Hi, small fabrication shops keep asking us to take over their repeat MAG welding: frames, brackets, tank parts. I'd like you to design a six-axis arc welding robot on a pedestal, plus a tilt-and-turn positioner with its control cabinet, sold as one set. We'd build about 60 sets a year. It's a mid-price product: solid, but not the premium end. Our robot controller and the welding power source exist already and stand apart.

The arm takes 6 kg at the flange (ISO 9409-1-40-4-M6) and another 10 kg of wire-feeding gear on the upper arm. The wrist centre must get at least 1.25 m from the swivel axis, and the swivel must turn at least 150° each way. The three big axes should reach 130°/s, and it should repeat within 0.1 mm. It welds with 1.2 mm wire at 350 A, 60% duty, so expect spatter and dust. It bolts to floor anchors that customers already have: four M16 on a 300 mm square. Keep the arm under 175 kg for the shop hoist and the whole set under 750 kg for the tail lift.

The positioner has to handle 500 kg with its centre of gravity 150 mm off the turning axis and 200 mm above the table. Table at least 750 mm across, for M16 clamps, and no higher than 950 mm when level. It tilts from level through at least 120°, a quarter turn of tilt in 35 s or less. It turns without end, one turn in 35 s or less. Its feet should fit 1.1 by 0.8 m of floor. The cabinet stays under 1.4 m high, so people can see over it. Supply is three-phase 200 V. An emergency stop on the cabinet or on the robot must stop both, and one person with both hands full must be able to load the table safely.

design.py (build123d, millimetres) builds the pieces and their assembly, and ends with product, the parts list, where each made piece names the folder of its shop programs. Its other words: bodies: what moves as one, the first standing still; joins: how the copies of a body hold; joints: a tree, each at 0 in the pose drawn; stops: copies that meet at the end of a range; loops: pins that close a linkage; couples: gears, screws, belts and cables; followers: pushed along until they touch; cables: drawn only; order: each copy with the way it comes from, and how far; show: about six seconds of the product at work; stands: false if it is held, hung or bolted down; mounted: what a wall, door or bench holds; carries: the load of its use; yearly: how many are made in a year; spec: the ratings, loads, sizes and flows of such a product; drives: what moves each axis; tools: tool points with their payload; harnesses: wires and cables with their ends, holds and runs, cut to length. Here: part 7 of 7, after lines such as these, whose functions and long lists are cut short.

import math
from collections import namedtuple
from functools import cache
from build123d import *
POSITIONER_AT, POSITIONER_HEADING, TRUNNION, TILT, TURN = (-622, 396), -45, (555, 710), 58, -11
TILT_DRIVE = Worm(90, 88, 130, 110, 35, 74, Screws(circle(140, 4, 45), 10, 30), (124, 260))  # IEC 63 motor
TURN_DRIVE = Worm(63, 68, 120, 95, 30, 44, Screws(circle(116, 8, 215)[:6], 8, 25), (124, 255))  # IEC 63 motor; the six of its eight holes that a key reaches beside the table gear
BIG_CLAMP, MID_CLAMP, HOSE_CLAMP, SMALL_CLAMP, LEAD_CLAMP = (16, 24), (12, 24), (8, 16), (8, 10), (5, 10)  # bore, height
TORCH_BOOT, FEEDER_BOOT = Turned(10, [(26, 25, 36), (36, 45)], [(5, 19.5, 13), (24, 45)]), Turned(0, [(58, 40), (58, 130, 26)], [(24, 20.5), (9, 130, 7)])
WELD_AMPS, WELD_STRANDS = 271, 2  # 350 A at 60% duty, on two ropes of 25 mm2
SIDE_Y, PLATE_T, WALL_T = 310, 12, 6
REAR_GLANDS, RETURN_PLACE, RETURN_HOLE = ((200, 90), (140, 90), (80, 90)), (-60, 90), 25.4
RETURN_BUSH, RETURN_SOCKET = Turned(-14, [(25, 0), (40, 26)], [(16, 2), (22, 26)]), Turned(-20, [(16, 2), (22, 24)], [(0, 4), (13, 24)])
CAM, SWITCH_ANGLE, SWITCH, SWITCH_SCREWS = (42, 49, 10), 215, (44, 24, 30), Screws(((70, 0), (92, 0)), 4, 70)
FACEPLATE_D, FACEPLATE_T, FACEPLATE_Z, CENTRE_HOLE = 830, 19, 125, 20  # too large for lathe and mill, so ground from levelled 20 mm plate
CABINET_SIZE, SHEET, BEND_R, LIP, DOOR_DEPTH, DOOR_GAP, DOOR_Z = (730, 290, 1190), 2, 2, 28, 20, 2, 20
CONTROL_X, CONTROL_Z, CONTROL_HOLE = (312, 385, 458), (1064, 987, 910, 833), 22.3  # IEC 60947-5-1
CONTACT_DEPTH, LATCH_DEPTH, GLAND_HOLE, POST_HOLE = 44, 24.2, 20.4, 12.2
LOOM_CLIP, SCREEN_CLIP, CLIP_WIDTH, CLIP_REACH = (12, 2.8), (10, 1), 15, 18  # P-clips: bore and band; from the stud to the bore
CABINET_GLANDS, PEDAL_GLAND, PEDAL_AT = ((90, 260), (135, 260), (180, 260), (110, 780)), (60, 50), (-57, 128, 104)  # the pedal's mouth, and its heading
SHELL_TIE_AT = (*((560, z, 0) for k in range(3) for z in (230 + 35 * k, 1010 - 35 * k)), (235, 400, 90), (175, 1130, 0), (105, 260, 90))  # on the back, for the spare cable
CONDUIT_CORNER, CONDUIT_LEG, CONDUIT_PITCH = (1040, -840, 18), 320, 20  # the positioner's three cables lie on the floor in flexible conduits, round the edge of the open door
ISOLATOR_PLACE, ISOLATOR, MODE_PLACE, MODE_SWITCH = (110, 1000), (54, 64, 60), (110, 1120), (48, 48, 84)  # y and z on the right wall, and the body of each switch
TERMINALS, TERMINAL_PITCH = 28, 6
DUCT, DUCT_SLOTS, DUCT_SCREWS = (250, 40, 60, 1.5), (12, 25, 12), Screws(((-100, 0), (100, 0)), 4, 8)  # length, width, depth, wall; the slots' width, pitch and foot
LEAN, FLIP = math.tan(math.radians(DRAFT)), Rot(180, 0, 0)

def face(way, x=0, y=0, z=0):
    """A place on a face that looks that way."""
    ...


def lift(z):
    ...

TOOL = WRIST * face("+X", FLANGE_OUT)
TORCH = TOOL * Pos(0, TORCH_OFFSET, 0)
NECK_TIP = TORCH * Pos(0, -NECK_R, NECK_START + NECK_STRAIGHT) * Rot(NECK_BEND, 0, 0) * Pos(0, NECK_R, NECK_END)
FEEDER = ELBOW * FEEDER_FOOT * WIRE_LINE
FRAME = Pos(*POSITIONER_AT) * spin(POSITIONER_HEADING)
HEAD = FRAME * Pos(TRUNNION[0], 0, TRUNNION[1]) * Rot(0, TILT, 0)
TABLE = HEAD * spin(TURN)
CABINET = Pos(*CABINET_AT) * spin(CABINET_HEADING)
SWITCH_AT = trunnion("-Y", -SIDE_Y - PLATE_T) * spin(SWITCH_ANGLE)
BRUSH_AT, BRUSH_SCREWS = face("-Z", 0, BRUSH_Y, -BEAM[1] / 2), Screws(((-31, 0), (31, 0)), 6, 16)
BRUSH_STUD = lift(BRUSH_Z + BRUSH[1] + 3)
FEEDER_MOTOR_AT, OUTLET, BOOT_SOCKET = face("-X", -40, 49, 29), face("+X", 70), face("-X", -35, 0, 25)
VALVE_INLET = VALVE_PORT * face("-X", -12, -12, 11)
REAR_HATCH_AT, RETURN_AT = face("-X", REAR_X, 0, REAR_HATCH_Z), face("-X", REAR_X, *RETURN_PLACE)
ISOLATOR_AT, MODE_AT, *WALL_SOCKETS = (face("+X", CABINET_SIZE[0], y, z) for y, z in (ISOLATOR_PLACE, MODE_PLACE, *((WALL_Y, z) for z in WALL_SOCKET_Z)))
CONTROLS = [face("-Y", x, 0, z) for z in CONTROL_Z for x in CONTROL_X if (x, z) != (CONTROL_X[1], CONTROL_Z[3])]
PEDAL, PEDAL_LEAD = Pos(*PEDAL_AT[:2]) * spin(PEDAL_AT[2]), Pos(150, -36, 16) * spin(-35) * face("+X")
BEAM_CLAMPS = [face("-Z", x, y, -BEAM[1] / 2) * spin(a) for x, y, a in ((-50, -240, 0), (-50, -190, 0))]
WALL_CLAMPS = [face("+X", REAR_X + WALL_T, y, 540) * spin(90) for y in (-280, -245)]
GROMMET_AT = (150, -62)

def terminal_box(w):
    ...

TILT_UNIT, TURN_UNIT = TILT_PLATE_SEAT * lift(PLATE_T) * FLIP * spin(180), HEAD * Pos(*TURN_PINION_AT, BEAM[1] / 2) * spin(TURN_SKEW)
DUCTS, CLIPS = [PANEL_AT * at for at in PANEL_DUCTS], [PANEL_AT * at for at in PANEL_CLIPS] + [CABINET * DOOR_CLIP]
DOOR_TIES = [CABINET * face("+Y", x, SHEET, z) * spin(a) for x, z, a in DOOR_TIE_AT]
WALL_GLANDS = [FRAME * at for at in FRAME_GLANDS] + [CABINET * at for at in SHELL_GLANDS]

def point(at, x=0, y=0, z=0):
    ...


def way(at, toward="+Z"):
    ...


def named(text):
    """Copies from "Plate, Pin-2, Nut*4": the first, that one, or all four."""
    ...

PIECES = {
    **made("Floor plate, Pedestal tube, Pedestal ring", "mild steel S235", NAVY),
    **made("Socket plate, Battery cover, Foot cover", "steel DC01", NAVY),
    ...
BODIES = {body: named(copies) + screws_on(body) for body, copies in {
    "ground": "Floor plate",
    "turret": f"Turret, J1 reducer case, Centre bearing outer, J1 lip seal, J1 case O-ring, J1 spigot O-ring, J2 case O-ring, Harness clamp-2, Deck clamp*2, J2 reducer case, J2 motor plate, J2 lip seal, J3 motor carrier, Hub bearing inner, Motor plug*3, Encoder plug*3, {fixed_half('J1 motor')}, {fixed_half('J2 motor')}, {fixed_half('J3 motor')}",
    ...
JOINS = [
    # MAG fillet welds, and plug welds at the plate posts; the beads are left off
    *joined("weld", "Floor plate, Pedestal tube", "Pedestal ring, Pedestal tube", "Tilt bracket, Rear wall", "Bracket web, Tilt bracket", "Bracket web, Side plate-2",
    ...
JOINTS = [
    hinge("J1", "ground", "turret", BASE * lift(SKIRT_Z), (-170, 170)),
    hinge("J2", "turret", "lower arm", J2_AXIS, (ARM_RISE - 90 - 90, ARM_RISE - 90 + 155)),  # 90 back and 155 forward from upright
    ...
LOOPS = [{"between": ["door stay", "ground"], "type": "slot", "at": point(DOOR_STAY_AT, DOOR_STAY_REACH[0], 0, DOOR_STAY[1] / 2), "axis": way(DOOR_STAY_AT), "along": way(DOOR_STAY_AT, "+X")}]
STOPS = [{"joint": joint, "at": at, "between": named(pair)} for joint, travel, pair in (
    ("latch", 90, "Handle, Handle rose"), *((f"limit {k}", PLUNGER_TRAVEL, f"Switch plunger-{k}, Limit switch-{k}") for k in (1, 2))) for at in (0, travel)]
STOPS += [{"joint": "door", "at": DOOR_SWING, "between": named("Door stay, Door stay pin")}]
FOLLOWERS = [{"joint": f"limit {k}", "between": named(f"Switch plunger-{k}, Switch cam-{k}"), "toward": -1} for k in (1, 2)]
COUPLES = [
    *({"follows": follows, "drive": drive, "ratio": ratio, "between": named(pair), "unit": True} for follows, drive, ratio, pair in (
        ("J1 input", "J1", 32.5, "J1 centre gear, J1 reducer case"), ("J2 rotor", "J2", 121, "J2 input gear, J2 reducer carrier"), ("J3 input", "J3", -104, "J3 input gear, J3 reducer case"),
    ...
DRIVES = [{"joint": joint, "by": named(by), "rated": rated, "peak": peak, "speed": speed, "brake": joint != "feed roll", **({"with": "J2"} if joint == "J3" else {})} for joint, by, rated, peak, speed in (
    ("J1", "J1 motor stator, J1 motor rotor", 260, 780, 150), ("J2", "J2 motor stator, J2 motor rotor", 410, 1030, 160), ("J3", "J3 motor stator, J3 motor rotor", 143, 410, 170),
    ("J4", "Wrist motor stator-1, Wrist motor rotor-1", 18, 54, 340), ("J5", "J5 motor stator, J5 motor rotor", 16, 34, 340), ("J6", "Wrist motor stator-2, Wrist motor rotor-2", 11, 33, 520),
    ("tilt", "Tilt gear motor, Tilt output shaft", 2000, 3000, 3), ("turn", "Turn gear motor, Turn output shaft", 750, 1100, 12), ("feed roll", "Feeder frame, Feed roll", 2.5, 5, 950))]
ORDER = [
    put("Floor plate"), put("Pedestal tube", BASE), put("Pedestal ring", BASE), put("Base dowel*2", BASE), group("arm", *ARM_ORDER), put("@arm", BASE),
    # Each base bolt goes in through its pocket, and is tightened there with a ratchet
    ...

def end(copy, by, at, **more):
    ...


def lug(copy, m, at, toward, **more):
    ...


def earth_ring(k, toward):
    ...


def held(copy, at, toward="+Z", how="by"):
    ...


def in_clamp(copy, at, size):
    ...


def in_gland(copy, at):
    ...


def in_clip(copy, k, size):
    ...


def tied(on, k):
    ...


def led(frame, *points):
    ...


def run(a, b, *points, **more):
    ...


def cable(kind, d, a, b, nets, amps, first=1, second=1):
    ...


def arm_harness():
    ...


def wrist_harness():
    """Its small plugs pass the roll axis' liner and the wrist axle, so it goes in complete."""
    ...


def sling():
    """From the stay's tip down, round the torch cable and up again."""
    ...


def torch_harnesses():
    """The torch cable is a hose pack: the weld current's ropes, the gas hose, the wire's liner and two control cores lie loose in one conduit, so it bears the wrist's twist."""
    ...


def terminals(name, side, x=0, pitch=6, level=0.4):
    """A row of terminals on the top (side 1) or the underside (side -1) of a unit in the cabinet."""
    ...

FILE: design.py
def isolator_terminals(side):
    return end("Isolator", "ferrule", CABINET * face("+Z" if side > 0 else "-Z", CABINET_SIZE[0] - SHEET - ISOLATOR[2] / 2, ISOLATOR_PLACE[0], ISOLATOR_PLACE[1] + side * ISOLATOR[1] / 2), pitch=11)


def bus(a, b, net, first, second):
    return cable("2x0.14 screened twisted pair cable", 3.8, a, b, (f"{net}+", f"{net}-", "Screen"), 0.05, first, second)


def cabinet_wires():
    """The terminal row: 1 to 4 limit switches, 5 to 10 foot switch, 11 to 19 0 V, 20 to 28 24 V."""
    mains, control = "1.5 mm2 flex black", "0.5 mm2 flex blue"
    wires = [[net, pin, f"earth row.{k + 1}", f"{mm2} mm2 flex green-yellow"] for k, (net, pin, mm2) in enumerate((
        ("PE", "isolator.4", 2.5), ("PE", "earth.1", 2.5), ("PE", "shell earth.1", 2.5), ("PE", "door earth.1", 2.5), ("PE", "tilt.4", 1.5), ("PE", "turn.4", 1.5), ("PE", "supply in.3", 1.5),
        ("0V>PE", "supply out.4", 1.5), ("Screen>PE", "PLC bus.3", 0.75), ("Screen>PE", "PLC bus.6", 0.75)))]
    for n in (1, 2, 3):
        wires += [[f"L{n} isolated", f"isolator.{n}", f"breaker in.{n}", "2.5 mm2 flex black", 4], [f"L{n} fused", f"breaker out.{n}", f"contactor in.{n}", mains, 4], [f"L{n} between", f"contactor out.{n}", f"second in.{n}", mains, 3]]
        wires += [[f"L{n} switched", f"second out.{n}", f"{unit}.{n}", mains, 1.5] for unit in ("tilt", "turn")]
    wires += [[f"L{n} fused", f"contactor in.{n}", f"supply in.{n}", mains, 1] for n in (1, 2)]
    zero = (("tilt control.2", 1), ("turn control.2", 1), ("PLC in.2", 0.5), ("contactor out.5", 0.2), ("second out.5", 0.2), ("safety in.2", 0.1), ("guard in.2", 0.1), ("control 1.2", 0.05))
    plus = (("tilt control.1", 1), ("turn control.1", 1), ("control 3.1", 0.3), ("safety out.1", 0.2), ("safety out.3", 0.2), ("safety out.5", 0.1), ("guard in.1", 0.1), ("mode.16", 0.05))
    wires += [[net, f"row.{first + k}", pin, control, amps] for net, first, pins in (("0V", 12, zero), ("+24V fused", 21, plus)) for k, (pin, amps) in enumerate(pins)]
    signals = {
        3: (("+24V", "supply out.2", "fuse in.1"), ("+24V fused", "fuse out.1", "row.20"), ("0V", "supply out.3", "row.11")),
        0.5: (("+24V", "supply out.1", "PLC in.1"), ("Power off", "control 3.2", "safety in.1"), ("First coil", "safety out.2", "contactor in.5"), ("Second coil", "safety out.4", "second in.5")),
        0.05: [("Reset out", "safety in.7", "control 2.1"), ("Power on", "control 2.2", "contactor in.4"), ("First open", "contactor out.4", "second out.4"), ("Reset back", "second in.4", "safety in.8"),
               ("Guard start", "guard in.7", "mode.9"), ("Guard reset out", "mode.10", "control 2.3"), ("Guard reset back", "control 2.4", "guard in.8"), ("Guard restart", "mode.11", "guard in.9"), ("Auto", "mode.17", "PLC in.6"),
               ("Run", "safety out.6", "guard out.1"), ("Run", "safety out.6", "guard out.3"), ("Torque 1", "guard out.2", "PLC in.3"),
               *((f"Robot stop {n + 1}", f"safety out.{7 + n}", f"robot.{5 + n}") for n in range(4)), ("Start", "link.1", "PLC in.5"), ("In position", "PLC out.2", "link.2"), ("0V", "PLC in.2", "link.3"),
               ("Pedal", "row.10", "PLC in.4"), ("Tilt level", "row.2", "tilt control.8"), ("Tilt over", "row.4", "tilt control.9"), ("Lamp", "PLC out.1", "control 1.1"),
               *((net, f"PLC out.{3 + n}", f"control 4.{n + 1}") for n, net in enumerate(("+10V", "Speed", "0V")))]}
    for c, n in ((1, 0), (2, 2)):  # the two channels
        signals[0.05] += [(f"Channel {c} out", f"safety in.{3 + n}", f"control 10.{1 + n}"), (f"Channel {c} on", f"control 10.{2 + n}", f"robot.{1 + n}"), (f"Channel {c} back", f"robot.{2 + n}", f"safety in.{4 + n}"),
                          (f"Guard {c} out", f"guard in.{3 + n}", f"mode.{1 + 2 * n}"), (f"Gate {c}", f"mode.{2 + 2 * n}", f"gate.{1 + n}"), (f"Pendant {c}", f"mode.{3 + 2 * n}", f"robot.{9 + n}"), (f"Foot {c}", f"mode.{4 + 2 * n}", f"row.{5 + n}"),
                          *((f"Guard {c} back", a, b) for a, b in ((f"gate.{2 + n}", f"guard in.{4 + n}"), (f"robot.{10 + n}", f"row.{6 + n}"), (f"row.{6 + n}", f"guard in.{4 + n}"))),
                          (f"Torque {c}", f"guard out.{2 + n}", f"turn control.{2 + c}"), (f"Torque {c}", f"turn control.{2 + c}", f"tilt control.{2 + c}"),
                          (f"Robot hold {c} out", f"robot.{13 + n}", f"guard out.{5 + n}"), (f"Robot hold {c} on", f"guard out.{6 + n}", f"mode.{12 + n}"), (f"Robot hold {c} back", f"mode.{13 + n}", f"robot.{14 + n}")]
    wires += [[*wire, control, amps] for amps, leads in signals.items() for wire in leads]
    buttons = {5: "Turn left", 6: "Turn right", 7: "Pedal mode", 8: "Tilt up", 9: "Tilt down", 11: "Stop"}
    for n, (k, net) in enumerate(buttons.items()):
        wires += [[net, f"PLC in.{7 + n}", f"control {k}.2", control, 0.01], ["+24V fused", f"control {[3, *buttons][n]}.1", f"control {k}.1", control, 0.1]]
    return wires


# Where wires leave each duct, from its middle, and what they go to. The last place of each duct leads on to the first of the next on the same side.
DUCT_TAPS = (
    {25: "second in, tie 2", -25: "contactor in", -75: "breaker in"}, {-110: "earth"}, {-75: "breaker out, tilt", -25: "contactor out", 25: "second out, turn", 110: "supply in, earth row, duct 6 at -110"},
    {-110: "supply out, fuse in", -25: "PLC in", 50: "safety in", 105: "guard in"}, {110: "mode, link", 50: "robot", 0: "gate", -110: "shell earth"},
    {105: "guard out", 75: "plate clip", 50: "safety out", -25: "PLC out, row", -110: "PLC bus, fuse out, drives"})


def cabinet_harness():
    ends = {"isolator": isolator_terminals(1), "breaker in": terminals("Breaker", 1, pitch=17), "breaker out": terminals("Breaker", -1, pitch=17),
            **{f"{short} {word}": terminals(name, side, pitch=pitch) for word, side in (("in", 1), ("out", -1)) for short, name, pitch in (
                ("contactor", "Contactor", 8), ("second", "Second contactor", 8), ("fuse", "Control fuse", 6), ("safety", "Safety relay", 4), ("guard", "Guard relay", 4))},
            "supply in": terminals("Power supply", -1), "supply out": terminals("Power supply", 1), "PLC in": terminals("PLC", 1, 15, 4), "PLC out": terminals("PLC", -1, 15, 4), "PLC bus": terminals("PLC", -1, -52, 4),
            "row": terminals("Terminal row", 1), "earth row": terminals("Earth row", 1),
            **{f"{unit}{word}": terminals(f"{unit.title()} inverter", 1, pitch=7, level=level) for unit in ("tilt", "turn") for word, level in (("", 0.2), (" control", 0.65))},
            **{name: end(copy, "solder", CABINET * at * FLIP * lift(16), pitch=pitch) for (name, copy, pitch), at in zip((("robot", "Robot socket-1", 1.1), ("link", "Robot socket-2", 2.5), ("gate", "Gate socket", 3)), WALL_SOCKETS)},
            "mode": end("Mode switch", "ferrule", CABINET * face("+Y", CABINET_SIZE[0] - SHEET - MODE_SWITCH[2] / 2, MODE_PLACE[0] + MODE_SWITCH[0] / 2, MODE_PLACE[1]), pitch=4.5),
            "earth": earth_ring(1, "+Y"), "shell earth": earth_ring(2, "-Y"), "door earth": earth_ring(3, "-X"),
            **{f"control {k + 1}": end(f"Contact block-{k + 1}", "ferrule", CABINET * at * FLIP * lift(SHEET + CONTACT_DEPTH), pitch=7) for k, at in enumerate(CONTROLS)}}
    holds = {"tie 1": tied("Equipment plate", 1), "tie 2": tied("Equipment plate", 2), "plate clip": in_clip("Loom clip-1", 3, LOOM_CLIP), "door clip": in_clip("Loom clip-2", 4, LOOM_CLIP),
             "drives": held("", CABINET * Pos(305, 178, 742), "+X"), **{f"door {k + 1}": tied("Door", k + 1) for k in range(len(DOOR_TIES))}}
    runs = [run(*pair.split(", "), cover="ties") for pair in (
        "isolator, tie 1", "tie 1, tie 2", "tilt control, drives", "turn control, drives", "door clip, door earth", "door 4, door clip")]
    runs += [run(f"door {k}", f"door {k + 1}", cover="ties", dressed=True) for k in range(1, len(DOOR_TIES))]
    taps = [(k, f"duct {k + 1} at {x}", at * Pos(x, 0, DUCT[2] / 2), goes) for k, at in enumerate(DUCTS) for x, goes in DUCT_TAPS[k].items()]
    holds |= {name: held("", at, "+X") for _, name, at, _ in taps}
    corners = {"tie 2": led(DUCTS[0], (110, 0, DUCT[2] / 2)), "duct 2 at -110": led(DUCTS[1], (110, 0, DUCT[2] / 2)), "drives": led(CABINET, (380, 222, 742))}
    runs += [run(a, b, *corners.get(b, ()), **({"in": f"Duct-{k + 1}"} if k == n else {"dressed": True})) for (k, a, *_), (n, b, *_) in zip(taps, taps[1:]) if k // 3 == n // 3]
    runs += [run(name, to, *corners.get(to, ()), dressed=True) for _, name, _, goes in taps for to in goes.split(", ")]
    runs += [run("plate clip", "door clip", *led(CABINET, (590, 235, 560), (570, 130, 420), (540, 35, 520)), cover="spiral")]
    runs += [run(f"control {k + 1}", f"door {1 + CONTROL_Z.index(round(at.position.Z))}", *led(CABINET, (at.position.X + 25, 72, at.position.Z + 6), (505, 55, at.position.Z + 14)), cover="ties") for k, at in enumerate(CONTROLS)]
    cables = [bus("PLC bus", "turn control", "Drive bus", 1, 5), bus("turn control", "tilt control", "Drive bus", 5, 5), bus("PLC bus", "link", "Robot bus", 4, 4)]
    return {"name": "Cabinet", "after": "Isolator-1", "ends": ends, "holds": holds, "runs": runs, "wires": cabinet_wires(), "cables": cables}

def field_harnesses():
    """The cables that leave the cabinet, and the weld return. Those to the positioner are about 4 m long outside and the foot switch's about 3 m, so the cabinet can stand beyond the fence; what is spare is tied up on its back."""
    def row(first, count):
        return terminals("Terminal row", -1, TERMINAL_PITCH * (first + (count - TERMINALS) / 2 - 1))

    def wall(k):
        return in_gland(named("Cable gland*3, Screen gland*2, Cable gland-4, Cable gland-5, Cable gland-6")[k - 1], WALL_GLANDS[k - 1])

    def from_inverter(name, k):
        """Down through the screen clip, and over a tie to the gland."""
        return [run(f"{name} inverter", f"{name} screen"), run(f"{name} screen", f"{name} tie"), run(f"{name} tie", f"gland {k}")]

    def spare(k):
        return {f"low {k}": tied("Cabinet shell", 2 * k - 1), f"high {k}": tied("Cabinet shell", 2 * k)}

    def corner(k):
        return CABINET * Pos(*CONDUIT_CORNER) * Pos(-CONDUIT_PITCH * k, CONDUIT_PITCH * k)

    def conduit_ends(k):
        return {f"conduit in {k}": held("", corner(k) * Pos(0, CONDUIT_LEG), "-Y"), f"conduit out {k}": held("", corner(k) * Pos(-CONDUIT_LEG), "-X")}

    def across(k, **more):
        """From the cabinet's gland round its back, in a loop between two ties, down to the floor, and in a conduit round the door's swing to the positioner's."""
        (_, low, _), (_, high, _), y = *SHELL_TIE_AT[2 * k - 2:2 * k], CABINET_GLANDS[k - 1][0]
        return [run(f"gland {k + 3}", f"low {k}", *led(CABINET, (870 - 15 * k, y + 60, low), (790 - 5 * k, 330 - 5 * k, low)), **more),
                run(f"low {k}", f"high {k}", *led(CABINET, (390, 305, low + 70), (270 + 30 * k, 305, 620), (390, 305, high - 70)), **more),
                run(f"high {k}", f"conduit in {k}", *led(CABINET, (740, 315, high - 70), (880 - 15 * k, 240, 620)), *led(corner(k), (-50, 830, 220), (-10, 540, 30)), **more),
                run(f"conduit in {k}", f"conduit out {k}", *led(corner(k), (0, 130, 0), (-38, 38, 0), (-130, 0, 0)), cover="conduit 12"),
                run(f"conduit out {k}", f"gland {k}", *led(FRAME, (-85 - 15 * k, REAR_GLANDS[k - 1][0] + 50, 60)), **more)]

    def motor_cable(name):
        nets = [net if net in ("PE", "Screen") else f"{name.title()} {net}" for net in "U V W PE brake+ brake- supply+ supply- angle+ angle- Screen".split()]
        return [cable("10x0.75 screened robot cable, hybrid, 600 V, brake and encoder cores in screens of their own", 10, f"{name} inverter", f"{name} box", nets, 1.5)]
    switch_ends = [face("+X", CAM[1] + 9 + SWITCH[0], 0, z) for z in (SWITCH[2] / 2, 1.5 * SWITCH[2])]
    return [
        {"name": "Supply", "ends": {"isolator": isolator_terminals(-1), "mains": {"by": "open", "at": point(CABINET, 775, 420, 5), "out": way(CABINET, "-Y")}}, "holds": {"gland 7": wall(7)},
         "runs": [run("isolator", "gland 7", *led(CABINET, (670, 110, 840))), run("gland 7", "mains", *led(CABINET, (800, 170, 700), (775, 280, 300)))],
         "cables": [cable("4x2.5 cable", 9.6, "isolator", "mains", ("L1", "L2", "L3", "PE"), 4)]},
        {"name": "Tilt motor", "after": "@cabinet", "ends": {"tilt inverter": terminals("Tilt inverter", -1, level=0.1), "tilt box": end("Tilt gear motor", "mould", TILT_UNIT * terminal_box(TILT_DRIVE) * face("-X", -35, 0, 20))},
         "holds": {"tilt screen": in_clip("Screen clip-1", 1, SCREEN_CLIP), "tilt tie": tied("Equipment plate", 4), "gland 4": wall(4), **spare(1), **conduit_ends(1), "gland 1": wall(1)}, "cables": motor_cable("tilt"),
         "runs": [*from_inverter("tilt", 4), *across(1), run("gland 1", "tilt box", *led(FRAME, (95, 195, 170)))]},
        {"name": "Turn motor", "after": "@cabinet", "ends": {"turn inverter": terminals("Turn inverter", -1, level=0.1), "turn box": end("Turn gear motor", "mould", TURN_UNIT * terminal_box(TURN_DRIVE) * face("-X", -35, 0, 20))},
         "holds": {"turn screen": in_clip("Screen clip-2", 2, SCREEN_CLIP), "turn tie": tied("Equipment plate", 5), "gland 5": wall(5), **spare(2), **conduit_ends(2), "gland 2": wall(2),
                   "wall 1": in_clamp("Cable clamp-2", FRAME * WALL_CLAMPS[0], MID_CLAMP), "beam 1": in_clamp("Cable clamp-1", HEAD * BEAM_CLAMPS[0], MID_CLAMP)},
         "runs": [*from_inverter("turn", 5), *across(2), run("gland 2", "wall 1", *led(FRAME, (130, 40, 130), (70, -240, 330))),
                  run("wall 1", "beam 1", *led(FRAME, (110, -270, 640), (280, -255, 640), (370, -245, 760))), run("beam 1", "turn box", *led(HEAD, (35, -205, -90), (65, -90, -92), (105, 5, -94)))], "cables": motor_cable("turn")},
        {"name": "Limit switches", "after": "@cabinet", "ends": {"limit row": row(1, 4), **{f"limit {k + 1}": end(f"Limit switch-{k + 1}", "screw", FRAME * SWITCH_AT * at) for k, at in enumerate(switch_ends)}},
         "holds": {"gland 6": wall(6), **spare(3), **conduit_ends(3), "gland 3": wall(3), "grommet": held("Grommet", FRAME * SWITCH_AT * Pos(*GROMMET_AT, -PLATE_T / 2)), "frame 1": tied("Side plate", 1), "frame 2": tied("Side plate", 2)},
         "runs": [run("limit row", "gland 6", *led(CABINET, (420, 225, 460), (600, 200, 330))), *across(3, cover="sleeve"), run("gland 3", "frame 1", *led(FRAME, (110, 0, 90), (150, -260, 130)), cover="sleeve"),
                  run("frame 1", "frame 2", cover="sleeve"), run("frame 2", "grommet", *led(FRAME, (260, -295, 660), (370, -280, 678)), cover="sleeve"),
                  *(run("grommet", f"limit {k + 1}", *led(FRAME * SWITCH_AT, (150, -45, 28 + 20 * k), (140, -10, 18 + 28 * k))) for k in (0, 1))],
         "cables": [cable("2x0.25 cable", 4.2, "limit row", f"limit {k + 1}", ("+24V fused", net), 0.1, 2 * k + 1) for k, net in enumerate(("Tilt level", "Tilt over"))]},
        {"name": "Foot switch", "after": "Foot switch-1", "ends": {"pedal row": row(5, 6), "pedal": end("Foot switch", "mould", CABINET * PEDAL * PEDAL_LEAD)},
         "holds": {"pedal tie": tied("Equipment plate", 3), "gland 8": wall(8), "rise": tied("Cabinet shell", 7), "top": tied("Cabinet shell", 8), "bottom": tied("Cabinet shell", 9)},
         "runs": [run("pedal row", "pedal tie"), run("pedal tie", "gland 8", *led(CABINET, (370, 225, 280), (280, 220, 120), (110, 200, 50))),
                  run("gland 8", "rise", *led(CABINET, (110, 390, 80), (220, 330, 250))), run("rise", "top", *led(CABINET, (245, 305, 1030))), run("top", "bottom", *led(CABINET, (100, 305, 1030))),
                  run("bottom", "pedal", *led(CABINET, (85, 345, 130), (10, 360, 40)))],
         "cables": [cable("6x1 cable", 9, "pedal row", "pedal", ("Foot 1", "Guard 1 back", "Foot 2", "Guard 2 back", "+24V fused", "Pedal"), 0.1)]},
        {"name": "Weld return", "after": "@positioner", "ends": {"stud": lug("Weld return socket", 10, FRAME * RETURN_AT * face("-Z", z=RETURN_SOCKET.start), "-X", mm2=95, amps=400),
                                                                 "brush": lug("Brush holder", 10, HEAD * BRUSH_AT * BRUSH_STUD, "+Y", mm2=95, amps=400)},
         "holds": {"wall 2": in_clamp("Harness clamp-4", FRAME * WALL_CLAMPS[1], BIG_CLAMP), "beam 2": in_clamp("Harness clamp-3", HEAD * BEAM_CLAMPS[1], BIG_CLAMP)},
         "runs": [run("stud", "wall 2", *led(FRAME, (36, -200, 120), (40, -245, 300))), run("wall 2", "beam 2", *led(FRAME, (110, -230, 640), (280, -205, 640), (370, -195, 760))), run("beam 2", "brush", *led(HEAD, (10, -175, -115)))],
         "wires": [["Weld return", "stud.1", "brush.1", "95 mm2 silicone flex black", WELD_AMPS]]},
    ]


HARNESSES = [arm_harness(), wrist_harness(), *torch_harnesses(), cabinet_harness(), *field_harnesses()]


# ---------------------------------------------------------------- at work

def pose(seconds, angles, feed=0, steady=False, **positioner):
    return {"move": {**{f"J{k + 1}": a for k, a in enumerate(angles)}, "feed roll": feed, **positioner}, "seconds": seconds, **({"steady": True} if steady else {})}


SHOW = [
    pose(1.5, (-24, -2, 13, 0, -28, 0), tilt=-TILT, turn=60),
    pose(0.6, (-19.7, -8, 27.6, -10.4, -40.2, -5.5), turn=90),
    pose(0.9, (-33.6, 0.3, 25.8, -9.2, -49.5, -5.8), 360, True, turn=135),
    pose(0.9, (-44.5, 12.5, 20.9, -7.8, -58.7, -6.1), 720, True, turn=180),
    pose(0.9, (-46, 19, -12, 45, -32, -60), 720, turn=200),
    pose(1.4, (0, 0, 0, 0, 0, 0), 720, tilt=12, turn=240),
]

product = {
    "name": "Arc welding robot with tilt-and-turn positioner",
    "yearly": 60,
    "pieces": PIECES, "bodies": BODIES, "joins": JOINS, "joints": JOINTS, "loops": LOOPS, "stops": STOPS, "followers": FOLLOWERS, "couples": COUPLES, "drives": DRIVES, "order": ORDER, "harnesses": HARNESSES, "show": SHOW,
    # The rubber cord by which the torch cable hangs from its stay
    "cables": [sling()],
    "tools": [{"on": "Tool flange-1", "at": point(TOOL), "payload_kg": 6}, {"on": "Faceplate-1", "at": point(TABLE, 0, 150, FACEPLATE_Z + FACEPLATE_T + 200), "payload_kg": 500}],
    "carries": [{"on": ["Faceplate-1"], "newtons": 4900}, {"on": ["Tool flange-1"], "newtons": 59}, {"on": ["Elbow housing-1"], "newtons": 98}],
    # The floor anchors belong to the site: M16 through the floor plate, M12 through the pads and through the two holes in the cabinet's floor.
    "stands": False, "mounted": named("Floor plate, Rear pad*2, Front pad*2, Cabinet end"),
    "spec": {"grams": 640000, "volts": 200, "mates": [["Tool flange-1", "PCD 40"]],
             "flows": [{"of": "argon", "bar": 0.2, "in": point(FEEDER * VALVE_INLET, z=-2), "out": point(FEEDER * OUTLET, 2.8, 0, FEEDER_BOOT.outside[-1][1] - 3), "bore": 1.4},
                       {"of": "argon", "bar": 0.2, "in": point(TORCH, z=TORCH_BOOT.start + 3), "out": point(NECK_TIP, 6, 0, 52), "bore": 2}]},
}
